Subject: Small feed extruder for fish and poultry farms

Hello,

We supply fish and poultry farmers who mix their own meal. They need a small grain extruder that cooks damp ground meal, about 25% moisture, and cuts it into pellets for drying. Bought pellets cost them too much. We expect to sell 100 machines a year.

It should make at least 40 kg an hour. Pellets should be 3 to 6 mm across and no longer than 6 mm. One person feeds it by hand. It should hold at least 2 litres of waiting meal, be filled from no higher than 800 mm, and bear 150 N from someone leaning on the filling edge.

It stands on a floor under an open roof, among meal dust and some blown rain. Farms have earthed 230 V single-phase sockets, but we can draw only 1.5 kW in all. Petrol is sold in every village. The machine must fit a space 900 mm wide and 1,050 mm deep, and weigh no more than 120 kg so that four people can carry it.

The screw's bearings should last 2,000 hours, which is about two years. Farmers must be able to change worn parts on site with hand tools. Moving parts should be out of reach to ISO 13857.

The works cost, everything included, should stay under 1,400 euros.

Our builder is an ordinary fabrication and machine shop. It welds, turns, mills, grinds, saws, presses, folds and cuts plate, and paints. It can buy in castings, forgings, gears, mouldings, heat treatment, plating and standard drive parts.

Regards,
Purchasing

## Design

**What 40 kg an hour takes**

Cooking meal by friction takes about 70 Wh/kg, an estimate still to be tested. At 40 kg/h that is 2.8 kW. The sockets give 1.5 kW, enough for 21 kg/h with nothing left for a cutter. So a bought 4.8 kW petrol engine turns the screw, and the mains serves only the small loads: a 550 W cutter motor and a 450 W band heater that warms the barrel before work. Together they draw about 1,250 W, since the motor takes some 800 W to give 550 W at its shaft.

I design for a peak of 15.4 MPa at the die and 95 N m on the screw. The engine's full power gives 4,800 W / 64 rad/s = 75 N m.

**Fitting 1,050 mm of depth**

Cutter motor, barrel and main pulley stand in one line about 740 mm long. An engine behind them, some 385 mm deep, would make over 1,100 mm. It goes beside the barrel instead, and the machine becomes about 765 mm wide and 910 mm deep.

The motor's shaft is 80 mm above its feet. I put the barrel's axis 80 mm above the same table, so the two line up without packing.

**From 3,600 to 611 rpm without a gearbox**

A gear reducer would be compact, but the cost aim rules it out, and it gives no relief when the screw jams. Belts slip.

One belt stage from a 90 mm pulley would need a wheel of 530 mm. The engine's shaft is 301 mm from the screw's axis, and the two rims need 316 mm, so they would collide. With the engine moved out until they just clear, the belt would wrap only about 92 degrees of the small pulley. Two stages fit: 90 to 180 mm, then 90 to 265 mm, which gives 5.89:1.

The first belt runs at 17 m/s and pulls 283 N. The second stage runs at half that speed and pulls 566 N, so it has two belts. An idler tensions the front belt. The countershaft's bearing units slide in slots to tension the rear pair.

**Cooking in 200 mm of screw**

The screw is 40 mm across with a 32 mm root. Its channel narrows from 14 to 7 mm, so it compresses the meal 2:1. The feed segment sweeps 452 mm² × 14 mm × 611 rpm = 232 L/h, or 128 kg/h at 0.55 kg/L. I expect 43% of that, about 55 kg/h. The target needs 31%.

Meal that turns with the screw doesn't advance, so the bore has four lengthwise grooves. This bore wears, and must be hard, while the barrel must be weldable. I separate them: an S355 barrel, and a 42CrMo4 liner at 52 HRC that slides out. Where the key seat leaves only 3.5 mm of wall, the full peak pressure would give about 98 MPa. The two screw segments are hardened too, and slide off the shaft once hood, cutter motor, hub guard, die and nose cone are off.

**Twenty kilonewtons pushing backward**

The peak pressure on the 41 mm bore gives 15.4 × 1,320 mm² = 20.3 kN of thrust. A deep-groove ball bearing of 35 × 80 mm should take no more thrust than half its static rating of about 19 kN, so it loses. Two steep tapered roller bearings 31307, back to back, take thrust and belt pull together. Thrust alone gives (61.6 / (0.72 × 20.3))^(10/3) = 120 million turns, or 3,300 hours. Belt pull lowers that to an estimated 2,800.

The thrust passes from cup to cup through a sleeve into the bearing cap, whose four M8 bolts take 5.1 kN each. The six die bolts take 3.4 kN each. The C45 shaft is 20 mm under the screw. Taken as 16.5 mm at the keyway, it sees 108 MPa in shear at 95 N m.

Mash that leaks back would ruin the front seal. A stainless slinger throws it out through a slot in the barrel first.

The bearings are pressed on the shaft, and changing them alone needs a workshop. So a spare shaft is sold with bearings, sleeve and lock nut already fitted. Every barrel is 71 mm deep from the flange's face to the bearing's shoulder, and the cap's spigot takes 12 mm of that. The 59 mm left are held to 59.00 to 59.05, and each shaft's cups, sleeve and shims to 58.95 to 59.00. Any unit then fits any machine, with at most 0.1 mm of play under the cap.

**Cutting soft strands at the die**

Six 4 mm holes at 55 kg/h give a strand speed near 170 mm/s, if the mash weighs 1.2 kg/L. Knives on the screw's shaft would need a hole through the middle of the die, where mash at up to 15.4 MPa would leak. With two blades they would also make only 20 cuts a second, and pellets over 8 mm long. A separate 1,400 rpm motor makes 47 cuts and pellets of about 3.6 mm.

The blades are 0.6 mm spring steel, set 0.3 mm from the die. They lean toward it at 35 degrees and give way if it grows with heat. The motor slides in slotted holes to set the gap.

With its plug as the only switch, the motor would start by itself when power returns after a cut. It is bought with a splash-proof stop switch on its capacitor's housing, facing the front. The knife stops at a push, and the switch's no-volt release keeps it still until someone starts it again.

**Meal in, pellets out, hands away**

The tray's inside is about 224 × 208 × 56 mm, or 2.6 litres. The floor of a cranked spout and three plates in the throat slope at 60 degrees down to the inlet. The tray hangs on a post on the barrel, with a 10 mm rib behind it. I design it for 200 N at the tray's edge.

The spout's mouth, in the tray's floor, is 60 × 30 mm and about 240 mm above the screw. ISO 13857 asks 200 mm for it; at 36 mm wide it would ask 850. The throat's top is 120 mm above the screw, too near to stay open. A cover of 2 mm sheet, welded round the spout, closes it, and comes off with the tray when the spout's four bolts are undone.

A hood covers die and knife. Pellets fall through the open table into a closed chute, whose mouth is 64 × 30 mm and lies 210 mm from the knife.

**A frame that stands the engine's firing**

The frame's members are 40 × 40 × 4 mm angle in S235, with heavier angle only for the two posts of the motor's stand, and weigh about 19 kg. Angle of 60 × 60 × 6 would add some 21 kg and use up nearly all the mass allowance.

The engine fires at 30 Hz and turns at 60 Hz. A stay ties its crankcase to the rear trestle, so that it can't rock on its saddle. I estimate the lowest frame mode at about 80 Hz, to be tested.

**Making a hundred a year**

This volume doesn't pay for press tools. Frame members are sawn, plates are laser cut, sheet is folded, and nearly all of it is MIG welded and painted. Sheet parts keep to one thickness and a bend radius equal to it. The flange's face and the bearing seats are machined after welding, because welding would pull them out of line.

Shafts are turned and ground, with round-ended keyways. The large pulley is sand cast with 2 degrees of draft, and its mass serves as a flywheel. The small pulleys are turned from bar: aluminium for the single belt, iron for the pair. Engine, motor, heater, bearings, seals, belts and fasteners are bought.

**Putting it together**

1. Weld and paint the frame, and separately the barrel with its flange, feet and throat.
2. Build the bearings on the shaft, push it in from behind and bolt the cap.
3. From the front, fit slinger, screw segments, nose cone, liner, heater and die.
4. Bolt the barrel to the frame, then fit countershaft, pulleys and idler.
5. Lower the engine, bolt it to stay and saddle, fit its pulley, and tension the belts, the rear pair first.
6. Fit hub guard, cutter motor, hood and tray.

**Check against the brief**

- 40 kg/h: to be tested. I expect 55, but it rests on the assumed conveying efficiency, and on damp meal running through a spout's mouth only 30 mm wide.
- Pellets 3 to 6 mm across, 6 mm long at most: to be tested, because strands swell as they leave the die.
- Tray of 2 litres: met, 2.6. Rim at 800 mm: met, 708.
- 150 N on the tray: to be tested. 200 N at its front edge gives about 46 MPa in the rib, but the 2 mm tray floor round the spout is likely to be the weaker place. Its stress must be worked out before release, and the floor stiffened if it would yield.
- Mains 1.5 kW: met in running, 1,250 W. The motor's short starting surge is to be tested.
- 900 × 1,050 mm: met, about 765 × 910.
- 120 kg: to be tested. The estimate is 96, without belt guard.
- Bearings 2,000 hours: met by calculation, about 2,800 at constant peak pressure. The ratings need confirming in the bearing maker's table.
- Worn parts changed on site: met for liner, screw, die, knives and belts, with spanners, hexagon keys and a puller. To be tested for the main bearings: the farmer changes them from behind as one unit with the spare shaft, which fits because 71 − 12 = 59 mm on every machine. This exchange is to be tested with hand tools.
- Dust and blown rain: to be tested. Shaft seals and a sealed idler bearing serve it.
- ISO 13857: missed. The chute keeps hands from the knife, and the spout's mouth and the throat's cover keep them from the screw, but the belts have no guard, about 21 mm of the knife's hub turn bare between hood and motor, and a finger can reach the slinger through the slot under the barrel. The slot is 12 mm wide and 50 − 26 = 24 mm from the slinger, where the standard asks 100. Before release, the slot must narrow to 8 mm, which needs 20, and still let the mash out, a collar on the hood must cover the hub, and a bolted guard must enclose both belt drives. Still to be worked out is how it passes the engine, the trestles' legs and the heater's cord, and how it lets the belts be tensioned and the shaft drawn. The model has neither the guard, the collar nor the narrower slot yet.
- 1,400 euros: not costed. Bought parts, material and shop hours must be priced before release. Belts, the bought engine, sawn angle and hardening only the working parts serve it.

Other trade-offs: belt slip is the screw's only overload relief, the heater's plug is its only mains switch, and the frame suits standing work, not running on a vehicle. Belt slip can't relieve the large pulley's own momentum, so the shaft's torque in a sudden jam is still to be worked out before release.

design.py (build123d, millimetres) builds the pieces and their assembly, and ends with product, the parts list, where each made piece names the folder of its shop programs. Its other words: bodies: what moves as one, the first standing still; joins: how the copies of a body hold; joints: a tree, each at 0 in the pose drawn; couples: gears, screws, belts and cables; cables: drawn only; order: each copy with the way it comes from, and how far; show: about six seconds of the product at work; slack: loose by nature, but captive; in_place: wound, tied or threaded where it sits; carries: the load of its use; yearly: how many are made in a year; spec: the ratings, loads, sizes and flows of such a product. Part 1 of 3:

FILE: design.py
"""Feed pellet extruder: a petrol engine turns the screw through two belt stages, an electric motor turns the knife at the die."""
from math import acos, atan2, cos, dist, pi, radians, sin, sqrt, tan

from build123d import *


# Frame: the screw's axis lies at x = 0, the base's front face at y = 0
ANGLE, ANGLE_T = 40, 4
WIDE_ANGLE, WIDE_ANGLE_T = 60, 5
SHEET, THROAT_T, PLATE, HEAVY = 2, 3, 6, 10
MID, PLATE_MID, PLATE_BEND = SHEET / 2, PLATE / 2, 8
TOP_Z, HALF = 312, 92  # height and half width of the pedestal
UNDER_Z = TOP_Z - PLATE
LEG_SLOPE, STRUT_SLOPE = 60, 45
LEG_X = HALF + (TOP_Z - ANGLE) / tan(radians(LEG_SLOPE))
BASE_X = -410
BASE_Y = 520
TRESTLE_Y, STAND_Y, TABLE_Y, APRON_Z = 210, -125, -330, 258
TOP_BAR_W, FOOT_W, FOOT_L, FOOT_BOLT_X = 50, 30, 164, 70
FOOT_Y = TOP_BAR_W - FOOT_W / 2
TOP_BAR_Y = TRESTLE_Y - PLATE
M6_HOLE, M8_HOLE, M10_HOLE = 6.6, 9, 11
EARTH_BOLT = (70, -146)

# Barrel and bearings
AXIS_Z = TOP_Z + 80  # shaft height of an IEC 80 motor
FLANGE_Y, FLANGE_TOP, FLANGE_T = TOP_BAR_Y + TOP_BAR_W, 462, 11
STEP_L = FLANGE_T - 1  # the cap seats on the flange, which is faced after welding
BARREL_Y, CAP_Y = FLANGE_Y + STEP_L, FLANGE_Y + FLANGE_T
BARREL_D, BARREL_L = 100, 300
STEP_D, LINER_SEAT = 94, 56
# Two steep tapered roller bearings 31307 stand back to back; the front one bears the die's peak thrust for 2,800 hours
JOURNAL, BEARING_D, BEARING_T, CONE_W, CUP_W = 35, 80, 22.75, 21, 15
CAGE_ROOM = 76  # the shoulders at the cups' narrow faces clear the cages, to DIN 5418
SEAT_L, SEAL_AT, SEAL_END, NIPPLE_AT, VENT_D = 70, 79, 90, 40, 4  # from the barrel's rear face
FRONT_SEAL, REAR_SEAL = (45, 65, 8), (32, 47, 7)
DRAIN_W, DRAIN_L, SLINGER = 12, 36, (20.2, 52, 3)  # what leaks from the screw is flung out ahead of the seal
CAP_L, CAP_W, CAP_T, CAP_SPIGOT, CAP_RECESS, CAP_HOLE = 140, 100, 19, 12, 20, 36
SPIGOT_D = BEARING_D - 0.15
SHIM = (63, SPIGOT_D, 1)  # a pack, chosen so that every shaft's cups, sleeve and shims measure 59 together
FRONT_CUP_Y, REAR_CUP_Y = BARREL_Y - SEAT_L + CUP_W, CAP_Y - CAP_SPIGOT - CUP_W  # their back faces
SLEEVE_BORE, SLEEVE_L, WAIST_W, GREASE_HOLE = 66, REAR_CUP_Y - FRONT_CUP_Y - SHIM[2], 12, 6
COLLAR_Y, NUT_Y = FRONT_CUP_Y - BEARING_T, REAR_CUP_Y + BEARING_T
NUT_D, NUT_W, NUT_PITCH = 52, 11, 1.5  # lock nut KMK 7, which sets the end play
CAP_BOLTS = [(x, z) for x in (-58, 58) for z in (-36, 36)]
CRADLE_W, CRADLE_Y, GLAND_AT = 114, 22, (-41, 54)

# Screw, liner and die
SHAFT_D, CORE_D, SLIP = 25, 20, 0.04
SCREW_Y, SCREW_D, ROOT_D, LAND = 165, 40, 32, 4
FEED, PRESS = (18, 108), (11, 92)  # lead and length: the channel narrows from 14 to 7, and passes about 55 kg/h
NOSE_T, NOSE_TIP, TRIM_DEPTH, KEYWAY_R = 8, 20, 4, 0.5
TRIM_R = ROOT_D / 2 - 0.25
TIP_Y = SCREW_Y - FEED[1] - PRESS[1]
BORE, GROOVE_W, GROOVE_DEPTH, GROOVE_ANGLES = 41, 6, 1.5, (45, -45)
LINER_Y, LINER_D, LINER_KEY_AT = 160, LINER_SEAT - 0.1, 90
NECK_D, NECK_L, NECK_R, LIP_D, LIP_L = 64, 4, 1, 70, 6  # the liner's head; a puller hooks behind its lip
DIE_Y = BARREL_Y - BARREL_L - NECK_L - LIP_L
LINER_L = LINER_Y - DIE_Y
DIE_FLANGE, DIE_T, DIE_BOSS, DIE_FILLET, DIE_BOLT_R = 14, 22, 48, 1.5, 41
DIE_HOLES, DIE_HOLE_R, PELLET_D, LEAD_IN_D, LEAD_IN_DEPTH = 6, 15, 4, 8, 12
DIE_BOLTS = [(DIE_BOLT_R * cos(radians(a)), DIE_BOLT_R * sin(radians(a))) for a in range(0, 360, 60)]
M8_DEPTH, M10_DEPTH, M4_DEPTH = 22, 26, 11
HEATER_Y, HEATER_W = 12, 40

# Cutter: two springy blades lean toward the die, and give way when it grows with heat
KNIFE_T, KNIFE_BEND, KNIFE_GAP, KNIFE_LEAN, BEVEL = 0.6, 2.5, 0.3, 35, 25
BLADE_L, BLADE_SPAN, BLADE_LEAD, TANG_L, TANG_EDGE = 14, (6, 21), 7, 15, -2
KNIFE_SCREW_R, KNIFE_SCREW_ANGLES, KNIFE_TURNS = 14.5, (10, 50), (60, 240)
HUB_D, HUB_L, HUB_SET_AT = 38, 48, 14
BLADE_WAY = Vector(1, 0).rotate(Axis.Z, KNIFE_LEAN)
BLADE_TIP = BLADE_WAY.rotate(Axis.Z, 90) * KNIFE_T / 2
KNIFE_LINE = [(p.X, p.Y) for p in (BLADE_TIP, BLADE_TIP + BLADE_WAY * BLADE_L, BLADE_TIP + BLADE_WAY * BLADE_L + (TANG_L, 0))]
TANG_Z = KNIFE_LINE[1][1] - KNIFE_T / 2
KNIFE_SCREWS = [(KNIFE_SCREW_R * cos(radians(a)) + BLADE_LEAD, KNIFE_SCREW_R * sin(radians(a))) for a in KNIFE_SCREW_ANGLES]
HUB_SCREWS = [(KNIFE_SCREW_R * cos(radians(a + turn)), KNIFE_SCREW_R * sin(radians(a + turn))) for turn in KNIFE_TURNS for a in KNIFE_SCREW_ANGLES]
KNIFE_Y = DIE_Y - DIE_T - KNIFE_GAP
HUB_Y = KNIFE_Y - TANG_Z - KNIFE_T - HUB_L

# Keys to DIN 6885 (width, height, depth in the shaft)
KEY_8, KEY_6 = (8, 7, 4), (6, 6, 3.5)
SCREW_KEY_L, PULLEY_KEY_L, SMALL_KEY_L = 70, 40, 25
KEY_ROOM, KEY_PLAY = 0.3, 0.06  # over the key, and beside it in the hub (D10)

# Drive: grooves to ISO 4183 for SPA belts, sizes are datum diameters
DATUM_W, ABOVE, BELOW, GROOVE_PITCH, GROOVE_EDGE = 11, 2.8, 11, 15, 10
BELT_H, BELT_ANGLE = 10, 36
ENGINE_PULLEY, LARGE_PULLEY = 90, 265
FRONT_PULLEY, REAR_PULLEY, IDLER_D, IDLER_W = 180, 90, 125, 20
SMALL_BORE, BOSS_D, BOSS_L, DISH = 20, 40, 14, 5
ABUTMENT_D, ABUTMENT_L = 24, 2  # the engine pulley bears on the shaft's 25 mm shoulder alone, and its boss clears the crankcase
FRONT_BELT_Y, LARGE_Y = 135, 286
RIM_R, SPOKES, SPOKE_W, SPOKE_T, SPOKE_START, CAST_DRAFT = 116, 5, 24, 14, 13, 2
LARGE_HUB_D, LARGE_HUB_L, CAST_HUB_R = 50, 52, 29
RIM_W = 2 * GROOVE_EDGE + GROOVE_PITCH
BLOCK_H, BLOCK_BOLTS, BLOCK_FOOT, BLOCK_W = 33.3, 95, 14, 38  # pillow block UCP204
BLOCK_Y, BLOCK_SPAN, BLOCK_AT, TAKE_UP, POST_L = 218, 92, 155, 44, 180  # up the rear trestle's right leg
ON_LEG = Pos(LEG_X, BLOCK_Y, ANGLE) * Rot(0, LEG_SLOPE - 90, 0) * Pos(0, 0, BLOCK_AT)
COUNTER_X, _, COUNTER_Z = (ON_LEG * Pos(HEAVY + BLOCK_H, 0, 0)).position
COUNTER_Y = LARGE_Y + RIM_W + BOSS_L + 4
COUNTER_L, COUNTER_KEY_AT = 232, 18
IDLER_X, IDLER_Z, IDLER_LUG, IDLER_LUG_AT = -15, 161, 100, (27, -6)
IDLER_TRACK = [(0, -40), (0, 0), (50, 23)]  # the idler's places for a slack, a new and a worn belt
SPACER_D, SPACER_L = 25, TOP_BAR_Y - FRONT_BELT_Y - IDLER_W / 2
SHAFT_Y = LARGE_Y + LARGE_HUB_L - 1
SHAFT_L = SHAFT_Y - TIP_Y - 1
PULLEY_KEY_AT = SHAFT_Y - LARGE_Y - LARGE_HUB_L / 2
SCREW_KEYS_AT = (SHAFT_Y - SCREW_Y + FEED[1] / 2, SHAFT_Y - TIP_Y - PRESS[1] / 2)

# Engine and motor
ENGINE_X, ENGINE_Y, ENGINE_Z, SOLE_W, SOLE_L, SOLE_T = -280, 270, 130, 90, 216, 12
ENGINE_BOLTS = [(x, y) for x in (-33, 33) for y in (-97, 65)]  # the engine's 162 x 66 pattern
OUT_X, OUT_Y, OUT_Z, OUT_L = 30, -112, 94, 27  # the output shaft's shoulder on the engine, and its length
SADDLE_BACK, SADDLE_STARTS, RIB_Y = 140, (75, -14), 82  # from the sole's middle
GUSSET_L, GUSSET_LAP, GUSSET_Y = 128, 26, -16
COVER_X = 90  # the face of the crankcase's side cover
STAY_L, STAY_H, STAY_Y, STAY_Z = 84, 40, TRESTLE_Y + ANGLE, 255
STAY_PAD_L, STAY_BOLT_SPAN = 76, 44
STAY_BOLTS = [(STAY_Y + PLATE_MID + side * STAY_BOLT_SPAN / 2 - ENGINE_Y, STAY_Z - ENGINE_Z) for side in (-1, 1)]
MOTOR_Y, MOTOR_SHAFT, MOTOR_SHAFT_L, MOTOR_FOOT = -130, 19, 40, 10  # IEC 80: shaft 19 x 40, feet 125 x 100
MOTOR_BOLTS = [(x, y) for x in (-62.5, 62.5) for y in (-50, -150)]

# Throat, spout, tray and hood
THROAT_W, THROAT_L, THROAT_Y, THROAT_Z = 96, 84, 114, 532
INLET_W, INLET_L, INLET_R, INLET_FLAT, FUNNEL_SLOPE = 36, 50, 7, 45, 60
FUNNEL_RUN = (THROAT_W - INLET_W) / 2 - THROAT_T
INLET_FRONT, THROAT_BACK = THROAT_Y - THROAT_L / 2 + THROAT_T + FUNNEL_RUN, THROAT_Y + THROAT_L / 2 - THROAT_T
INLET_Y, FLAT_L = INLET_FRONT + INLET_L / 2, THROAT_BACK - INLET_FRONT + 7
FUNNEL_FLARE = FUNNEL_RUN - SHEET * sin(radians(FUNNEL_SLOPE))
FUNNEL_L = FUNNEL_FLARE / cos(radians(FUNNEL_SLOPE))
TRAY_W, TRAY_L, TRAY_H, TRAY_Y, TRAY_Z = 228, 212, 58, 170, 650
SPOUT_W, SPOUT_L = 64, 40
MOUTH_L = 30  # the mouth, 60 x 30 and over 200 from the screw, keeps a hand out (ISO 13857)
LID_REACH, LID_GAP = 52.5, 1  # the throat's cover: from the throat's front to the spout, and its height over the throat
SPOUT_KINK, SPOUT_REACH, SPOUT_NOTCH = -90, 20, 39  # its floor slopes like the funnel, through a notch in the throat
TRAY_POST_Y, TRAY_POST_H = TRAY_Y + SPOUT_L / 2, TRAY_Z - AXIS_Z - 8
SPOUT_BOLTS = [(x, z) for z in (580, 625) for x in (-18, 18)]
POST_RIB_FOOT, POST_RIB_TIP = 40, 10
HOOD_HALF, HOOD_TOP, HOOD_BEVEL, HOOD_FRONT, HOOD_BACK = 78, 485, 22, -104, 19
HOOD_BOLTS, HOOD_TAB, HUB_SLOT = [(46, -114), (66, -114)], 20, 44
PAD_Y, PAD_L, PAD_R, TONGUE_W = HOOD_BACK + 11, 30, BARREL_D / 2 - 1, 18  # a flat on the barrel for the hood's tongue
PAD_BOLT_Y, M6_DEPTH = PAD_Y + 2, 11
GUARD_W, GUARD_FOOT, GUARD_BOLT = 2 * (HOOD_HALF - SHEET - 1), HUB_SLOT - 4, (0, -114)
BAFFLE_Y, BAFFLE_GAP = -35, 1.5

# The hood is open below from wall to wall; the chute's mouth, 64 x 30 and 210 from the knife, keeps a hand out (ISO 13857)
DROP_Y = STAND_Y + ANGLE + SHEET
CHUTE_L, CHUTE_W, CHUTE_SLOPE, CHUTE_X, CHUTE_RIM, COVER_H = 280, 64, 50, -80, 20, 140

# Middle lines of the folded pieces
TABLE_LINE = [(-TOP_BAR_W, -PLATE_MID), (-TABLE_Y - PLATE_MID, -PLATE_MID), (-TABLE_Y - PLATE_MID, APRON_Z - TOP_Z)]
SADDLE_LEFT, SADDLE_RIGHT = (x + ANGLE - PLATE_MID - ENGINE_X for x in (BASE_X, -LEG_X))
SADDLE_LINE = [(SADDLE_LEFT, ANGLE - ENGINE_Z), (SADDLE_LEFT, -PLATE_MID), (SADDLE_RIGHT, -PLATE_MID), (SADDLE_RIGHT, ANGLE - ENGINE_Z)]
GUARD_NOSE, GUARD_WALL = HOOD_FRONT - DROP_Y - SHEET, -SHEET - MID - 0.5
GUARD_LINE = [(HOOD_TAB, MID), (GUARD_NOSE, MID), (GUARD_WALL, MID + (GUARD_WALL - GUARD_NOSE) * tan(radians(FUNNEL_SLOPE))), (GUARD_WALL, AXIS_Z - TOP_Z)]
HOOD_H = HOOD_TOP - TOP_Z
HOOD_LINE = [(MID - HOOD_HALF, 0), (MID - HOOD_HALF, HOOD_H - HOOD_BEVEL - MID), (MID - HOOD_HALF + HOOD_BEVEL, HOOD_H - MID)]
HOOD_LINE += [(-x, z) for x, z in reversed(HOOD_LINE)]
HOOD_FRONT_LINE = [(-MID, HOOD_H), (-MID, MID), (HOOD_TAB, MID)]
TONGUE_Z = AXIS_Z + PAD_R - TOP_Z
HOOD_BACK_LINE = [(MID, HOOD_H), (MID, TONGUE_Z + MID), (-HOOD_TAB - SHEET, TONGUE_Z + MID)]
SPOUT_FRONT_LINE = [(SPOUT_L / 2 - MID, 0), (SPOUT_L / 2 - MID, -62), (47, -82), (43, -128)]
SPOUT_BACK_LINE = [(MID - SPOUT_L / 2, 0), (MID - SPOUT_L / 2, SPOUT_KINK),
                   (SPOUT_REACH, SPOUT_KINK - (SPOUT_REACH + SPOUT_L / 2 - MID) * tan(radians(FUNNEL_SLOPE)))]

LOW = (Align.CENTER, Align.CENTER, Align.MIN)
HIGH = (Align.CENTER, Align.CENTER, Align.MAX)


def outline(points, plane=Plane.XZ, radius=0):
    with BuildSketch(plane) as sketch:
        Polygon(*points, align=None)
        if radius:
            fillet(sketch.vertices(), radius)
    return sketch.sketch


def strip(line, thickness=SHEET, radius=SHEET):
    """The section of folded sheet about its middle line, on XZ."""
    with BuildSketch(Plane.XZ) as sketch:
        with BuildLine():
            FilletPolyline(*line, radius=radius + thickness / 2)
        trace(line_width=thickness)
    return sketch.sketch


def shaft_keyway(d, key, at, length):
    """The room of a round-ended key on the +x side of a shaft along z."""
    with BuildPart() as room:
        with BuildSketch(Plane.YZ.offset(d / 2 - key[2])), Locations((0, at)):
            SlotOverall(length, key[0], rotation=90)
        extrude(amount=key[1])
    return room.part


def keyway_top(d, key):
    return d / 2 - key[2] + key[1] + KEY_ROOM


def keyed_bore(d, key, radius=0):
    with BuildSketch() as sketch:
        Circle(d / 2)
        Rectangle(keyway_top(d, key), key[0] + KEY_PLAY, align=(Align.MIN, Align.CENTER))
        if radius:
            fillet(sketch.vertices().group_by(Axis.X)[-1], radius)
    return sketch.sketch


# ---- Sawn frame members: length, mitres and bevels at start and end, section
BAR = (ANGLE, ANGLE, ANGLE_T)
SQUARE, LEG_CUTS = (0, 0), (90 - LEG_SLOPE, -LEG_SLOPE)
LEG_L = (TOP_Z - ANGLE) / sin(radians(LEG_SLOPE))
STRUT_L = (STAND_Y - TABLE_Y) / cos(radians(STRUT_SLOPE))
MEMBERS = {
    "Long rail": (LEG_X - BASE_X, SQUARE, (45, -45), BAR),
    "Side rail": (BASE_Y, SQUARE, (45, -45), BAR),
    "Middle rail": (BASE_Y - 2 * ANGLE, SQUARE, SQUARE, BAR),
    "Left stand rail": (-STAND_Y, SQUARE, (0, -45), BAR),
    "Right stand rail": (-STAND_Y, SQUARE, (45, 0), BAR),
    "Front stand rail": (2 * HALF, SQUARE, (45, -45), BAR),
    "Post": (UNDER_Z - ANGLE, SQUARE, SQUARE, BAR),
    "Stand post": (UNDER_Z - ANGLE, SQUARE, SQUARE, (ANGLE, WIDE_ANGLE, WIDE_ANGLE_T)),
    "Left leg": (LEG_L, LEG_CUTS, SQUARE, BAR),
    "Right leg": (LEG_L, SQUARE, LEG_CUTS, BAR),
    "Strut": (STRUT_L, (STRUT_SLOPE, STRUT_SLOPE - 90), SQUARE, BAR),
}


def make_member(name):
    length, mitres, bevels, (w, h, wall) = MEMBERS[name]
    with BuildPart() as member:
        extrude(outline([(0, 0), (w, 0), (w, wall), (wall, wall), (wall, h), (0, h)], Plane.YZ), length)
        for x, mitre, bevel, keep in zip((0, length), mitres, bevels, (Keep.TOP, Keep.BOTTOM)):
            split(bisect_by=Plane((x, 0, 0), z_dir=(1, -tan(radians(mitre)), -tan(radians(bevel)))), keep=keep)
    return member.part


# ---- Plates of the frame
def make_table():
    """Along x toward the front, with its apron folded down."""
    with BuildPart() as table:
        extrude(strip(TABLE_LINE, PLATE, PLATE_BEND), HALF, both=True)
        with BuildSketch():
            with Locations((-(DROP_Y + BAFFLE_Y) / 2, 0)):
                RectangleRounded(BAFFLE_Y - DROP_Y, 2 * (HOOD_HALF - SHEET), 3)
            with Locations((-FOOT_Y, -FOOT_BOLT_X), (-FOOT_Y, FOOT_BOLT_X)):
                Circle(M8_HOLE / 2)
            with Locations([(-MOTOR_Y - y, x) for x, y in MOTOR_BOLTS]):
                SlotCenterToCenter(6, M8_HOLE)  # the motor slides to set the knife's gap
            with Locations([(-y, x) for x, y in (*HOOD_BOLTS, GUARD_BOLT, EARTH_BOLT)]):
                Circle(3)  # M6
        extrude(amount=-PLATE, mode=Mode.SUBTRACT)
    return table.part


def make_top_bar():
    with BuildPart() as bar:
        Box(2 * HALF, TOP_BAR_W, PLATE, align=(Align.CENTER, Align.MIN, Align.MIN))
        with Locations((-FOOT_BOLT_X, FOOT_Y), (FOOT_BOLT_X, FOOT_Y)):
            Hole(M8_HOLE / 2)
    return bar.part


def make_bearing_post():
    """Carries the pillow blocks, which slide in its slots to tension the rear belts."""
    with BuildPart() as post:
        with BuildSketch():
            Rectangle(BLOCK_SPAN + BLOCK_W, POST_L)
            with GridLocations(BLOCK_SPAN, BLOCK_BOLTS, 2, 2):
                SlotCenterToCenter(TAKE_UP, M10_HOLE, rotation=90, mode=Mode.SUBTRACT)
        extrude(amount=HEAVY)
    return post.part


def make_brace():
    """The rear trestle's diagonal, with a lug that laps the right post; the idler's slot curves away under the belt's tight strand."""
    slope, wide = tan(radians(LEG_SLOPE)), ANGLE / sin(radians(LEG_SLOPE))
    with BuildPart() as brace:
        with BuildSketch():
            Polygon((-HALF, UNDER_Z), ((UNDER_Z - ANGLE) / slope - HALF, ANGLE), (HALF, ANGLE),
                    (HALF, UNDER_Z - (2 * HALF - wide) * slope), (wide - HALF, UNDER_Z), align=None)
            with BuildLine(mode=Mode.PRIVATE) as track:
                ThreePointArc(*IDLER_TRACK)
            with Locations((IDLER_X, IDLER_Z)):
                with Locations(IDLER_LUG_AT):
                    RectangleRounded(IDLER_LUG, IDLER_LUG, 10)
                SlotArc(track.wire(), M10_HOLE, mode=Mode.SUBTRACT)
        extrude(amount=PLATE)
    return brace.part


def make_saddle():
    """The engine's seat, with a tongue under the front of its sole."""
    with BuildPart() as saddle:
        extrude(Pos(0, -SOLE_L / 2) * strip(SADDLE_LINE, PLATE, PLATE_BEND), SOLE_L / 2 + SADDLE_BACK, dir=(0, 1, 0))
        for side, start in zip((-1, 1), SADDLE_STARTS):
            with Locations((side * (SOLE_W + SOLE_L) / 2, start, 0)):
                Box(SOLE_L, SOLE_L, 2 * ENGINE_Z, align=(Align.CENTER, Align.MAX, Align.CENTER), mode=Mode.SUBTRACT)
        with Locations(ENGINE_BOLTS):
            Hole(M8_HOLE / 2)
    return saddle.part


def flat_bar(length, width, thickness):
    with BuildPart() as bar:
        Box(length, width, thickness, align=(Align.CENTER, Align.MAX, Align.MIN))
    return bar.part

def make_saddle_rib():
    """Fills the saddle from rail to rail."""
    with BuildPart() as rib:
        with BuildSketch() as sketch:
            Rectangle(SADDLE_RIGHT - SADDLE_LEFT - PLATE, ENGINE_Z - PLATE - ANGLE, align=(Align.MIN, Align.MIN))
            chamfer(sketch.vertices().group_by(Axis.Y)[-1], PLATE_BEND + 2)
        extrude(amount=PLATE)
    return rib.part


def make_saddle_gusset():
    """Laps the middle rail's web and props the saddle's tongue."""
    return flat_bar(GUSSET_L, ENGINE_Z - PLATE - ANGLE + GUSSET_LAP, PLATE)


def make_engine_stay():
    """Ties the crankcase to the rear trestle at the height of the engine's centre of mass, so that it can't rock on the saddle."""
    return flat_bar(STAY_L, STAY_H, PLATE)


def make_stay_pad():
    """Bolts to the crankcase; it is tacked to the stay with an engine in place, and its wide holes take up the rest."""
    with BuildPart() as pad:
        Box(STAY_PAD_L, STAY_H, HEAVY, align=LOW)
        with GridLocations(STAY_BOLT_SPAN, 0, 2, 1):
            Hole(M10_HOLE / 2)
    return pad.part


def make_chute():
    """The floor of the funnel that leads the pellets out to the right."""
    return flat_bar(CHUTE_W, CHUTE_L, SHEET)


def make_chute_cover():
    return flat_bar(CHUTE_W, COVER_H, SHEET)


def make_chute_side():
    """About the floor's upper end."""
    lip, up = (Vector(1, 0).rotate(Axis.Z, turn - CHUTE_SLOPE) * length for turn, length in ((0, CHUTE_L), (90, 1)))
    under, cover = -up * 3 * SHEET, HOOD_HALF - CHUTE_X
    with BuildPart() as side:
        extrude(outline([(0, 0), under, lip + under, lip + up * CHUTE_RIM, (cover, -COVER_H), (cover, 0)], Plane.XY), SHEET, dir=(0, 0, 1))
    return side.part

# ---- Barrel weldment
BARREL_OUTSIDE = [(STEP_D / 2 - 1, 0), (STEP_D / 2, 1), (STEP_D / 2, STEP_L), (BARREL_D / 2, STEP_L), (BARREL_D / 2, BARREL_L)]
BARREL_INSIDE = [(BEARING_D / 2 + 1, 0), (BEARING_D / 2, 1), (BEARING_D / 2, SEAT_L), (CAGE_ROOM / 2, SEAT_L), (CAGE_ROOM / 2, SEAL_AT),
                 (FRONT_SEAL[1] / 2 + 0.7, SEAL_AT), (FRONT_SEAL[1] / 2, SEAL_AT + 2), (FRONT_SEAL[1] / 2, SEAL_END),
                 (LINER_SEAT / 2, SEAL_END), (LINER_SEAT / 2, BARREL_L - 1), (LINER_SEAT / 2 + 1, BARREL_L)]
DRAIN_AT, VENT_AT = (SEAL_END + BARREL_Y - LINER_Y) / 2, (SEAT_L + SEAL_AT) / 2
BARREL_FLATS = [(BARREL_Y - PAD_Y, PAD_L, PAD_R), (BARREL_Y - THROAT_BACK + FLAT_L / 2, FLAT_L, INLET_FLAT)]  # middle, length, height


def inlet(at):
    with BuildPart() as room:
        with BuildSketch(Plane.XZ), Locations((0, at)):
            RectangleRounded(INLET_W, INLET_L, INLET_R)
        extrude(amount=-BARREL_D)
    return room.part


def make_barrel():
    with BuildPart() as barrel:
        revolve(outline(BARREL_OUTSIDE + BARREL_INSIDE[::-1]), Axis.Z)
        with Locations((0, 0, SEAL_END)):
            Box(keyway_top(LINER_SEAT, KEY_8), KEY_8[0] + KEY_PLAY, BARREL_L, align=(Align.MIN, Align.CENTER, Align.MIN), mode=Mode.SUBTRACT)
        add(inlet(BARREL_Y - INLET_Y), mode=Mode.SUBTRACT)
        with BuildSketch(Plane.XZ):
            with Locations((0, DRAIN_AT)):
                SlotOverall(DRAIN_L, DRAIN_W)
            with Locations((0, VENT_AT)):
                Circle(VENT_D / 2)  # lets surplus grease out
        extrude(amount=BARREL_D, mode=Mode.SUBTRACT)
        with Locations([(x, y, BARREL_L) for x, y in DIE_BOLTS]):
            Hole(4, M8_DEPTH)
        with Locations(Plane.YZ.offset(BARREL_D / 2)), Locations((0, NIPPLE_AT)):
            Hole(3, BARREL_D / 4)
        for middle, length, height in BARREL_FLATS:
            with Locations(Plane.ZX.offset(height)), Locations((middle, 0)):
                Box(length, BARREL_D, HEAVY, align=LOW, mode=Mode.SUBTRACT)
        with Locations(Plane.ZX.offset(PAD_R)), Locations((BARREL_Y - PAD_BOLT_Y, 0)):
            Hole(3, M6_DEPTH)
    return barrel.part


def make_flange():
    with BuildPart() as flange:
        with BuildSketch() as sketch:
            with Locations((0, TOP_Z - AXIS_Z)):
                Rectangle(FOOT_L, FLANGE_TOP - TOP_Z, align=(Align.CENTER, Align.MIN))
            fillet(sketch.vertices().group_by(Axis.Y)[-1], 8)
            Circle(STEP_D / 2 + 0.2, mode=Mode.SUBTRACT)
            with Locations(CAP_BOLTS):
                Circle(M8_HOLE / 2, mode=Mode.SUBTRACT)
        extrude(amount=FLANGE_T)
    return flange.part


def make_foot():
    with BuildPart() as foot:
        Box(FOOT_L, FOOT_W, PLATE, align=LOW)
        with GridLocations(2 * FOOT_BOLT_X, 0, 2, 1):
            Hole(M8_HOLE / 2)
    return foot.part


def barrel_plate(width, reach, thickness, holes=(), hole=M6_HOLE):
    """A plate that stands on the barrel and reaches so far from its axis."""
    with BuildPart() as plate:
        with BuildSketch():
            Rectangle(width, reach, align=(Align.CENTER, Align.MIN))
            Circle(BARREL_D / 2, mode=Mode.SUBTRACT)
            if holes:
                with Locations(holes):
                    Circle(hole / 2, mode=Mode.SUBTRACT)
        extrude(amount=thickness)
    return plate.part


def make_cradle():
    """Shuts the hood's slot under the barrel, and takes the gland of the heater's cord."""
    return barrel_plate(CRADLE_W, AXIS_Z - TOP_Z - PLATE, HEAVY, [GLAND_AT], 12)


def make_tray_post():
    return barrel_plate(SPOUT_W - 2 * SHEET, TRAY_POST_H, PLATE, [(x, z - AXIS_Z) for x, z in SPOUT_BOLTS])


def make_post_rib():
    """Stands on the barrel behind the tray post, and keeps the tray from swaying with the engine's firing."""
    height = TRAY_POST_H - BARREL_D / 2
    with BuildPart() as rib:
        extrude(outline([(0, 0), (POST_RIB_FOOT, 0), (POST_RIB_TIP, height), (0, height)], Plane.XY), HEAVY)
    return rib.part


def make_throat_end():
    return barrel_plate(THROAT_W - 2 * THROAT_T, THROAT_Z - AXIS_Z, THROAT_T)


def make_throat_back():
    with BuildPart() as back:
        add(make_throat_end())
        with Locations((0, THROAT_Z - AXIS_Z)):
            Box(SPOUT_W + 2, 2 * SPOUT_NOTCH, 2 * THROAT_T, mode=Mode.SUBTRACT)
    return back.part


THROAT_H = THROAT_Z - AXIS_Z - sqrt((BARREL_D / 2) ** 2 - (THROAT_W / 2 - THROAT_T) ** 2)


def make_throat_side():
    return flat_bar(THROAT_L, THROAT_H, THROAT_T)


def funnel_plate(width, left, right):
    """Rises from the inlet's edge to the throat's wall, and widens so much to the left and right."""
    with BuildPart() as plate:
        extrude(outline([(-width / 2, 0), (width / 2, 0), (width / 2 + right, FUNNEL_L), (-width / 2 - left, FUNNEL_L)], Plane.XY), SHEET)
    return plate.part


def make_funnel_front():
    return funnel_plate(INLET_W, FUNNEL_FLARE, FUNNEL_FLARE)


def make_funnel_side():
    return funnel_plate(THROAT_BACK - INLET_FRONT, FUNNEL_FLARE, 0)


# ---- Shaft, liner, screw, die and cutter
CAP_LEAD_IN = 1


def make_cap():
    seat, floor = REAR_SEAL[1] / 2, CAP_SPIGOT - CAP_RECESS
    with BuildPart() as cap:
        Box(CAP_L, CAP_W, CAP_T, align=HIGH)
        Cylinder(SPIGOT_D / 2, CAP_SPIGOT, align=LOW)
        with Locations((0, 0, CAP_SPIGOT)):
            CounterBoreHole(CAP_HOLE / 2, CAGE_ROOM / 2, CAP_RECESS)
        with Locations((0, 0, floor)):
            Hole(seat, CAP_LEAD_IN + REAR_SEAL[2])
            Cone(seat, seat + CAP_LEAD_IN * tan(radians(30)), CAP_LEAD_IN, align=HIGH, mode=Mode.SUBTRACT)
        with Locations(CAP_BOLTS):
            Hole(4)
    return cap.part


def make_cup_sleeve():
    """Passes the thrust from cup to cup; grease runs round its waist to the hole."""
    with BuildPart() as sleeve:
        add(ring(SLEEVE_BORE, SPIGOT_D, SLEEVE_L))
        add(Pos(0, 0, (SLEEVE_L - WAIST_W) / 2) * ring(CAGE_ROOM, BARREL_D, WAIST_W), mode=Mode.SUBTRACT)
        with Locations(Plane.YZ.offset(SPIGOT_D / 2)), Locations((0, SLEEVE_L / 2)):
            Hole(GREASE_HOLE / 2, SPIGOT_D / 4)
    return sleeve.part


def shaft_profile():
    """Pulley seat, rear seal's track, thread, journal (k5), collar with the front seal's track, and the screw's core."""
    seat, track, journal, collar, core = (d / 2 for d in (SHAFT_D - SLIP, REAR_SEAL[0], JOURNAL + 0.02, FRONT_SEAL[0], CORE_D - SLIP))
    back, start, end, shoulder, nose = (SHAFT_Y - y for y in (LARGE_Y, NUT_Y + NUT_W + 1, NUT_Y - 4, COLLAR_Y, SCREW_Y + SLINGER[2]))
    return [(seat - 1, 0), (seat, 1), (seat, back), (track - 0.6, back), (track, back + 1.5), (track, start), (JOURNAL / 2, start + 1),
            (JOURNAL / 2, end), (journal, end + 0.5), (journal, shoulder), (collar, shoulder), (collar, nose - 2), (collar - 0.8, nose),
            (core, nose), (core, SHAFT_L - 1), (core - 1, SHAFT_L)]


def make_main_shaft():
    with BuildPart() as shaft:
        revolve(outline([(0, 0), *shaft_profile(), (0, SHAFT_L)]), Axis.Z)
        with Locations(Rot(180, 0, 0)):
            Hole(5, M10_DEPTH)
        with Locations((0, 0, SHAFT_L)):
            Hole(4, M8_DEPTH)
        add(shaft_keyway(SHAFT_D, KEY_8, PULLEY_KEY_AT, PULLEY_KEY_L), mode=Mode.SUBTRACT)
        add([shaft_keyway(CORE_D, KEY_6, at, SCREW_KEY_L) for at in SCREW_KEYS_AT], mode=Mode.SUBTRACT)
    return shaft.part


def make_slinger():
    return ring(*SLINGER)


NECK_AT = LINER_L - LIP_L - NECK_L
LINER_OUTSIDE = [(LINER_D / 2 - 1, 0), (LINER_D / 2, 2), (LINER_D / 2, NECK_AT), (NECK_D / 2, NECK_AT), (NECK_D / 2, NECK_AT + NECK_L),
                 (LIP_D / 2, NECK_AT + NECK_L), (LIP_D / 2, LINER_L)]


def make_liner():
    """The hardened working bore: it slides into the barrel on a key, and the die clamps its head."""
    seat = fillet(shaft_keyway(LINER_SEAT, KEY_8, LINER_KEY_AT, PULLEY_KEY_L).edges().group_by(Axis.X)[0], KEYWAY_R)
    with BuildPart() as liner:
        with BuildSketch(Plane.XZ) as section:
            Polygon((BORE / 2, 0), *LINER_OUTSIDE, (BORE / 2, LINER_L), align=None)
            fillet([section.vertices().sort_by_distance(LINER_OUTSIDE[k])[0] for k in (2, 4)], NECK_R)
        revolve()
        with BuildSketch():
            for angle in GROOVE_ANGLES:
                RectangleRounded(BORE + 2 * GROOVE_DEPTH, GROOVE_W, KEYWAY_R, angle)  # four grooves keep the meal from turning
        extrude(amount=LINER_L, mode=Mode.SUBTRACT)
        add(inlet(LINER_Y - INLET_Y), mode=Mode.SUBTRACT)
        add(seat, mode=Mode.SUBTRACT)
    return liner.part


def flight_ends(lead, length):
    """Angles of the flats that take the feather edge off the flight, at z = 0 and at the far end."""
    return LAND / 2 * 360 / lead - 8, (8 - (length + LAND / 2) * 360 / lead) % 360


def screw_segment(lead, length):
    """A left-hand square flight, which lies over the keyway at z = 0."""
    channel = outline([(ROOT_D / 2, LAND / 2), (BORE / 2, LAND / 2), (BORE / 2, lead - LAND / 2), (ROOT_D / 2, lead - LAND / 2)])
    turn = sweep(channel, Helix(lead, lead, ROOT_D / 2, lefthand=True), is_frenet=True)
    with BuildPart() as segment:
        Cylinder(SCREW_D / 2, length, rotation=(0, 0, 45), align=LOW)
        for k in range(-1, length // lead + 2):
            add(Pos(0, 0, k * lead) * turn, mode=Mode.SUBTRACT)
        for z, angle in zip((0, length), flight_ends(lead, length)):
            with Locations(Rot(0, 0, angle) * Pos(TRIM_R, 0, z)):
                Box(BORE, BORE, 2 * TRIM_DEPTH, align=(Align.MIN, Align.CENTER, Align.CENTER), mode=Mode.SUBTRACT)
        extrude(keyed_bore(CORE_D, KEY_6, KEYWAY_R), length, mode=Mode.SUBTRACT)
    return segment.part


def make_feed_screw():
    return screw_segment(*FEED)


def make_pressing_screw():
    return screw_segment(*PRESS)


NOSE_OUTSIDE = [(ROOT_D / 2, 0), (ROOT_D / 2, 2), (NOSE_TIP / 2, NOSE_T)]
NOSE_HOLE, NOSE_SINK = 8.5, 17.92  # for an ISO 10642 head


def make_nose():
    with BuildPart() as nose:
        revolve(outline([(0, 0), *NOSE_OUTSIDE, (0, NOSE_T)]), Axis.Z)
        with Locations((0, 0, NOSE_T)):
            CounterSinkHole(NOSE_HOLE / 2, NOSE_SINK / 2, counter_sink_angle=90)
    return nose.part


DIE_FRONT = [(BARREL_D / 2, DIE_FLANGE - 1), (BARREL_D / 2 - 1, DIE_FLANGE), (DIE_BOSS / 2, DIE_FLANGE), (DIE_BOSS / 2, DIE_T)]


def make_die():
    point = LEAD_IN_D / 2 / tan(radians(70))
    with BuildPart() as die:
        revolve(outline([(0, 0), (BARREL_D / 2, 0), *DIE_FRONT, (0, DIE_T)]), Axis.Z)
        fillet(die.edges().filter_by(GeomType.CIRCLE).group_by(Axis.Z)[-2].sort_by(SortBy.RADIUS)[0], DIE_FILLET)
        with Locations(DIE_BOLTS):
            Hole(M8_HOLE / 2)
        with PolarLocations(DIE_HOLE_R, DIE_HOLES, 30):
            Cylinder(LEAD_IN_D / 2, LEAD_IN_DEPTH, align=LOW, mode=Mode.SUBTRACT)
            with Locations((0, 0, LEAD_IN_DEPTH)):
                Cone(LEAD_IN_D / 2, 0, point, align=LOW, mode=Mode.SUBTRACT)
            Hole(PELLET_D / 2)
    return die.part


def make_hub():
    with BuildPart() as hub:
        Cylinder(HUB_D / 2, HUB_L, align=LOW)
        chamfer(hub.edges().filter_by(GeomType.CIRCLE), 0.5)
        extrude(keyed_bore(MOTOR_SHAFT, KEY_6), HUB_L, mode=Mode.SUBTRACT)
        with Locations([(x, y, HUB_L) for x, y in HUB_SCREWS]):
            Hole(2, M4_DEPTH)
        with Locations(Plane.YZ.offset(HUB_D / 2)), Locations((0, HUB_SET_AT)):
            Hole(3, HUB_D / 2)
    return hub.part


def make_knife():
    """One blade: its edge lies along y and faces the die at z = 0; its tang lies on the hub."""
    with BuildPart() as knife:
        extrude(Pos(0, TANG_EDGE) * strip(KNIFE_LINE, KNIFE_T, KNIFE_BEND), BLADE_SPAN[1] - TANG_EDGE, dir=(0, 1, 0))
        with Locations((0, BLADE_SPAN[0])):
            Box(2 * BLADE_L, BLADE_L, 2 * BLADE_L, align=(Align.CENTER, Align.MAX, Align.CENTER), mode=Mode.SUBTRACT)
        split(bisect_by=Plane.XY.rotated((0, -KNIFE_LEAN - BEVEL, 0)), keep=Keep.BOTTOM)
        with Locations(KNIFE_SCREWS):
            Hole(2.25)
    return knife.part


# ---- Pulleys
def v_section(datum, at, above=ABOVE, below=BELOW, angle=None):
    """Corners (r, z) of a groove, or of the belt in it; grooves have 34 degrees up to a datum of 118, and 38 beyond."""
    lean = tan(radians((angle or (34 if datum <= 118 else 38)) / 2))
    return [(datum / 2 + h, at + side * (DATUM_W / 2 + h * lean)) for side, h in ((-1, above), (-1, -below), (1, -below), (1, above))]


def grooves(count, start=0):
    return [start + GROOVE_EDGE + k * GROOVE_PITCH for k in range(count)]


def grooved_rim(datum, count, start=0):
    outer, middles = datum / 2 + ABOVE, grooves(count, start)
    return [(outer, start), *(corner for at in middles for corner in v_section(datum, at)), (outer, middles[-1] + GROOVE_EDGE)]


def counter_pulley(datum, count):
    width = grooves(count)[-1] + GROOVE_EDGE
    with BuildPart() as pulley:
        revolve(outline([(0, 0), *grooved_rim(datum, count), (BOSS_D / 2, width), (BOSS_D / 2, width + BOSS_L), (0, width + BOSS_L)]), Axis.Z)
        extrude(keyed_bore(SMALL_BORE, KEY_6), width + BOSS_L, mode=Mode.SUBTRACT)
        with Locations(Plane.YZ.offset(BOSS_D / 2)), Locations((0, width + BOSS_L / 2)):
            Hole(3, BOSS_D / 2)
    return pulley.part


def make_front_pulley():
    return counter_pulley(FRONT_PULLEY, 1)


def make_rear_pulley():
    return counter_pulley(REAR_PULLEY, 2)


ENGINE_BOSS = ENGINE_Y + OUT_Y - FRONT_BELT_Y - GROOVE_EDGE
ENGINE_FACE = ENGINE_BOSS + 2 * GROOVE_EDGE
ENGINE_HUB = [(ABUTMENT_D / 2, 0), (ABUTMENT_D / 2, ABUTMENT_L), (BOSS_D / 2, ABUTMENT_L), (BOSS_D / 2, ENGINE_BOSS)]
ENGINE_DISH = [(41, ENGINE_FACE), (34, ENGINE_FACE - 3), (24, ENGINE_FACE - 3), (22, ENGINE_FACE - DISH)]


def make_engine_pulley():
    rim = grooved_rim(ENGINE_PULLEY, 1, ENGINE_BOSS)
    with BuildPart() as pulley:
        revolve(outline([(0, 0), *ENGINE_HUB, *rim, *ENGINE_DISH, (0, ENGINE_FACE - DISH)]), Axis.Z)
        extrude(keyed_bore(SMALL_BORE, KEY_6), ENGINE_FACE, mode=Mode.SUBTRACT)  # for a 20 mm engine shaft
    return pulley.part


def pulley_casting(stock=0):
    """The large pulley's wheel, drafted from its middle plane, with stock on rim and hub."""
    mid, lean, outer = RIM_W / 2, tan(radians(CAST_DRAFT)), LARGE_PULLEY / 2 + ABOVE + stock + 1
    rise, hub_rise = mid + stock, LARGE_HUB_L + stock - mid

    def half(way, hub):
        rim = [(outer - rise * lean, rise), (RIM_R + rise * lean, rise), (RIM_R + SPOKE_T / 2 * lean, SPOKE_T / 2)]
        boss = [(CAST_HUB_R - SPOKE_T / 2 * lean, SPOKE_T / 2), (CAST_HUB_R - hub * lean, hub), (0, hub)]
        return [(r, way * z) for r, z in rim + boss]

    with BuildPart() as wheel:
        with BuildSketch(Plane.XZ) as section:
            Polygon((outer, 0), *half(1, hub_rise), *half(-1, rise)[::-1], align=None)
            fillet([v for v in section.vertices() if abs(abs(v.Y) - SPOKE_T / 2) < 0.01], 4)
        revolve()
        with BuildSketch() as windows:
            Circle(RIM_R - 6)
            Circle(CAST_HUB_R + 6, mode=Mode.SUBTRACT)
            with PolarLocations(RIM_R / 2, SPOKES, SPOKE_START):
                Rectangle(RIM_R, SPOKE_W, mode=Mode.SUBTRACT)
            fillet(windows.vertices(), 6)
        extrude(amount=SPOKE_T / 2, taper=-5, both=True, mode=Mode.SUBTRACT)
    return Pos(0, 0, mid) * wheel.part

def make_large_pulley():
    turned = [(0, 0), *grooved_rim(LARGE_PULLEY, 2), (LARGE_HUB_D / 2, RIM_W), (LARGE_HUB_D / 2, LARGE_HUB_L), (0, LARGE_HUB_L)]
    with BuildPart() as pulley:
        add(pulley_casting())
        revolve(outline(turned), Axis.Z, mode=Mode.INTERSECT)
        extrude(keyed_bore(SHAFT_D, KEY_8), LARGE_HUB_L, mode=Mode.SUBTRACT)
    return pulley.part


COUNTER_D = SMALL_BORE - 0.02
COUNTER_KEYS = (COUNTER_KEY_AT, COUNTER_L - COUNTER_KEY_AT)


def make_countershaft():
    with BuildPart() as shaft:
        Cylinder(COUNTER_D / 2, COUNTER_L, align=LOW)
        chamfer(shaft.edges().filter_by(GeomType.CIRCLE), 1)
        for at in COUNTER_KEYS:
            add(shaft_keyway(SMALL_BORE, KEY_6, at, SMALL_KEY_L), mode=Mode.SUBTRACT)
    return shaft.part


def ring(inner, outer, length):
    with BuildPart() as part:
        Cylinder(outer / 2, length, align=LOW)
        Hole(inner / 2)
    return part.part


def make_spacer():
    return ring(10.5, SPACER_D, SPACER_L)


# ---- Tray, spout and hood
CORNER_GAP, RELIEF = 0.5, 2 * SHEET + 1


def make_tray():
    """The four corner seams are welded shut after folding."""
    with BuildPart() as tray:
        for turn, across, along in ((0, TRAY_W, TRAY_L), (90, TRAY_L, TRAY_W)):
            section = Rot(0, 0, turn) * strip([(MID - across / 2, TRAY_H), (MID - across / 2, MID), (across / 2 - MID, MID), (across / 2 - MID, TRAY_H)])
            extrude(section, along / 2 - RELIEF, both=True)
        with Locations((0, 0, RELIEF)):
            with GridLocations(TRAY_W - SHEET, 0, 2, 1):
                Box(SHEET, TRAY_L - 2 * (SHEET + CORNER_GAP), TRAY_H - RELIEF, align=LOW)
            with GridLocations(0, TRAY_L - SHEET, 1, 2):
                Box(TRAY_W - 2 * CORNER_GAP, SHEET, TRAY_H - RELIEF, align=LOW)
        with Locations((0, SPOUT_L / 2 - SHEET, 0)):  # flush with the spout's rear wall, so that its nuts stay in reach
            Box(SPOUT_W - 2 * SHEET, MOUTH_L, 2 * SHEET, align=(Align.CENTER, Align.MAX, Align.CENTER), mode=Mode.SUBTRACT)
    return tray.part


def make_spout_front():
    with BuildPart() as wall:
        extrude(strip(SPOUT_FRONT_LINE), SPOUT_W / 2 - SHEET, both=True)
    return wall.part

def make_spout_back():
    with BuildPart() as wall:
        extrude(strip(SPOUT_BACK_LINE), SPOUT_W / 2 - SHEET, both=True)
        with Locations(Plane.YZ.offset(-SPOUT_L / 2)), Locations([(x, z - TRAY_Z) for x, z in SPOUT_BOLTS]):
            Hole(M6_HOLE / 2, 2 * SHEET)
    return wall.part


def make_spout_side():
    front, back = [(x + MID, z) for x, z in SPOUT_FRONT_LINE], [(x - MID, z) for x, z in SPOUT_BACK_LINE]
    with BuildPart() as side:
        extrude(outline([*back, (SPOUT_REACH + MID, back[-1][1]), *front[::-1]], Plane.XY), SHEET, dir=(0, 0, 1))
    return side.part


def make_throat_cover():
    """Welded round the spout, it closes the throat when the tray is bolted on."""
    with BuildPart() as cover:
        Box(THROAT_W, THROAT_L, SHEET, align=LOW)
        with Locations((0, THROAT_L / 2, 0)):
            Box(SPOUT_W, THROAT_L - LID_REACH, 4 * SHEET, align=(Align.CENTER, Align.MAX, Align.CENTER), mode=Mode.SUBTRACT)
    return cover.part


def make_hood():
    with BuildPart() as hood:
        extrude(strip(HOOD_LINE), HOOD_BACK - HOOD_FRONT, dir=(0, 1, 0))
    return hood.part


HOOD_INSIDE = [(x - MID * x / abs(x), z - MID * (z > 0)) for x, z in HOOD_LINE[::-1]]


def hood_wall(slot):
    """The hood's inside, less a slot that drops over the barrel or the hub."""
    with BuildSketch() as wall:
        Polygon(*HOOD_INSIDE, align=None)
        SlotCenterToCenter(2 * (AXIS_Z - TOP_Z), slot, rotation=90, mode=Mode.SUBTRACT)
    return wall.sketch


def make_baffle():
    """Stands on the table round the barrel's mouth, and keeps pellets and steam from the heater."""
    with BuildPart() as baffle:
        with BuildSketch():
            Polygon(*[(x - BAFFLE_GAP * x / abs(x), z - BAFFLE_GAP * (z > 0)) for x, z in HOOD_INSIDE], align=None)
            with Locations((0, AXIS_Z - TOP_Z)):
                Circle(BARREL_D / 2 + BAFFLE_GAP, mode=Mode.SUBTRACT)
        extrude(amount=THROAT_T)
    return baffle.part


def make_hood_back():
    """Its tongue is folded back and screwed to the barrel."""
    with BuildPart() as wall:
        extrude(Plane.YZ * hood_wall(BARREL_D + 4), SHEET)
        Box(4 * SHEET, TONGUE_W + 3 * SHEET, TONGUE_Z + 2 * SHEET, align=LOW, mode=Mode.SUBTRACT)
        extrude(strip([(MID, TONGUE_Z + HOOD_TAB), *HOOD_BACK_LINE[1:]]), TONGUE_W / 2, both=True)
        with Locations((HOOD_BACK - PAD_BOLT_Y, 0)):
            Hole(M6_HOLE / 2)
    return wall.part


def make_hub_guard():
    """Shuts the hood's slot under the hub and sheds the pellets into the chute; one bolt frees it for drawing the screw."""
    with BuildPart() as guard:
        extrude(strip(GUARD_LINE), GUARD_W / 2, both=True)
        with Locations((GUARD_WALL, 0)), GridLocations(0, GUARD_W + GUARD_FOOT, 1, 2):
            Box(2 * HOOD_TAB, GUARD_W, 2 * SHEET, align=(Align.MIN, Align.CENTER, Align.CENTER), mode=Mode.SUBTRACT)
        with Locations(Plane.YZ), Locations((0, AXIS_Z - TOP_Z)):
            Hole(HUB_SLOT / 2)
        with Locations((HOOD_FRONT - GUARD_BOLT[1], 0)):
            Hole(M6_HOLE / 2)
    return guard.part


def make_hood_front():
    """Its right leg is folded forward and screwed to the table."""
    with BuildPart() as wall:
        extrude(Plane.YZ * hood_wall(HUB_SLOT), -SHEET)
        Box(4 * SHEET, HOOD_HALF, 2 * SHEET, align=(Align.CENTER, Align.MIN, Align.MIN), mode=Mode.SUBTRACT)
        extrude(Pos(0, HUB_SLOT / 2, 0) * strip([(-MID, HOOD_TAB), *HOOD_FRONT_LINE[1:]]), HOOD_HALF - SHEET - HUB_SLOT / 2, dir=(0, 1, 0))
        with Locations([(HOOD_FRONT - y, x) for x, y in HOOD_BOLTS]):
            Hole(M6_HOLE / 2)
    return wall.part


# ---- Bought parts
HEX = {6: (10, 4, 5.2, 7), 8: (13, 5.3, 6.8, 9.2), 10: (16, 6.4, 8.4, 11.4)}  # across flats; heights of head, nut, and nut with its collar
SET_L, LUG = 6, (6.4, 12, 1)
WASHER = {8: (8.4, 16, 1.6), 10: (10.5, 20, 2)}  # bore, outside, thickness
ENGINE_WASHER, PULLEY_WASHER = (9, 28, 3), (11, 34, 3)
LOCK_WASHER, ENGINE_LOCK_WASHER, SMALL_LOCK_WASHER = (10.2, 18.1, 2.2), (8.1, 14.8, 2), (6.1, 11.8, 1.6)


def make_bolt(d, length):
    with BuildPart() as bolt:
        with BuildSketch():
            RegularPolygon(HEX[d][0] / 2, 6, major_radius=False)
        extrude(amount=HEX[d][1])
        Cylinder(d / 2, length, align=HIGH)
    return bolt.part


def make_nut(d):
    with BuildPart() as nut:
        with BuildSketch():
            RegularPolygon(HEX[d][0] / 2, 6, major_radius=False)
        extrude(amount=HEX[d][2])
        Cylinder(HEX[d][0] / 2 - 0.6, HEX[d][3], align=LOW)
        Hole(d / 2)
    return nut.part


def make_socket_screw(d, length, head):
    """Countersunk, or a set screw if the head is no wider than the thread."""
    with BuildPart() as screw:
        Cylinder(d / 2, length, align=HIGH)
        if head > d:
            Cone(d / 2, head / 2, (head - d) / 2, align=HIGH)
        with BuildSketch():
            RegularPolygon(0.3 * d, 6)
        extrude(amount=-d / 2, mode=Mode.SUBTRACT)
    return screw.part


def make_button_screw(length):
    """M4, to ISO 7380."""
    with BuildPart() as screw:
        revolve(outline([(0, -length), (2, -length), (2, 0), (3.8, 0), (3.5, 0.9), (1.6, 2.2), (0, 2.2)]), Axis.Z)
        with BuildSketch(Plane.XY.offset(2.2)):
            RegularPolygon(1.25, 6, major_radius=False)
        extrude(amount=-1.5, mode=Mode.SUBTRACT)
    return screw.part


def make_lock_nut():
    with BuildPart() as nut:
        add(ring(JOURNAL, NUT_D, NUT_W))
        with PolarLocations(NUT_D / 2, 4):
            Box(4, 5, NUT_W, align=LOW, mode=Mode.SUBTRACT)
    return nut.part


def make_gland():
    with BuildPart() as gland:
        revolve(outline([(0, -8), (6, -8), (6, 5.5), (8.3, 5.5), (8.3, 16), (6, 22), (0, 22)]), Axis.Z)
        with BuildSketch():
            RegularPolygon(7.5, 6, major_radius=False)
        extrude(amount=3.5)
        Hole(3.25)
    return gland.part


def make_key(key, length):
    return chamfer(shaft_keyway(2 * key[2], key, 0, length).edges().group_by(Axis.X)[0], 0.3)


def make_lug():
    with BuildPart() as lug:
        add(ring(*LUG))
        with Locations((0, -10, 0)):
            Box(5, 10, LUG[2], align=LOW)
        with Locations((0, -13, 0)):
            Box(5, 6, 5, align=LOW)
    return lug.part


def make_nipple():
    with BuildPart() as nipple:
        add(make_bolt(6, 6))
        with Locations((0, 0, 6.5)):
            Sphere(3.25)
    return nipple.part


def make_bearing():
    """Cone with its rollers, and cup."""
    race = lambda z: 29.4 + (BEARING_T - z) * tan(radians(29))
    cone = [(JOURNAL / 2, 0), (27, 0), (race(12) - 0.03, 5), (race(12) - 0.03, 12), (race(CONE_W) - 0.03, CONE_W), (JOURNAL / 2, CONE_W)]  # one solid
    cup = [(race(BEARING_T - CUP_W), BEARING_T - CUP_W), (BEARING_D / 2, BEARING_T - CUP_W), (BEARING_D / 2, BEARING_T), (race(BEARING_T), BEARING_T)]
    return [revolve(outline(points), Axis.Z) for points in (cone, cup)]


def make_seal(shaft, outer, width):
    """As sold: 0.3 over its seat, its lip 0.6 under the shaft."""
    lip, rim = (shaft - 0.6) / 2, (outer + 0.3) / 2
    with BuildPart() as seal:
        revolve(outline([(lip + 2, 0), (rim, 0), (rim, width), (lip + 2, width), (lip, width / 2 + 0.5), (lip, width / 2 - 0.5)]), Axis.Z)
    return seal.part


def make_pillow_block():
    """Housing, with its foot toward +x, and insert, with its collar toward +z."""
    with BuildPart() as insert:
        revolve(outline([(10, -12.7), (14.8, -12.7), (14.8, -7), (20, -7), (20, 7), (14.8, 7), (14.8, 18.3), (10, 18.3)]), Axis.Z)
        with Locations(Rot(0, -90, 0) * Pos(14, 0, 15)):
            Hole(3, 8)
    with BuildPart() as housing:
        with Locations((BLOCK_H, 0, 0)):
            Box(BLOCK_FOOT, 127, BLOCK_W, align=(Align.MAX, Align.CENTER, Align.CENTER))
            Box(BLOCK_H, 62, 20, align=(Align.MAX, Align.CENTER, Align.CENTER))
        Cylinder(31, 20)
        Hole(15.2)
        Cylinder(20.03, 14.06, mode=Mode.SUBTRACT)
        with Locations(Plane.YZ), GridLocations(BLOCK_BOLTS, 0, 2, 1):
            Hole(6.5)
    return housing.part, insert.part


def make_idler():
    """Wheel and sleeve; the bearing between them has a rubber seal on each side against meal dust and rain."""
    with BuildPart() as sleeve:
        Cylinder(8.5, IDLER_W)
        Cylinder(12, 10)
        Hole(5.1)
    with BuildPart() as wheel:
        Cylinder(IDLER_D / 2, IDLER_W - 2)
        Hole(10)
        Cylinder(12.03, 10.06, mode=Mode.SUBTRACT)
    return wheel.part, sleeve.part
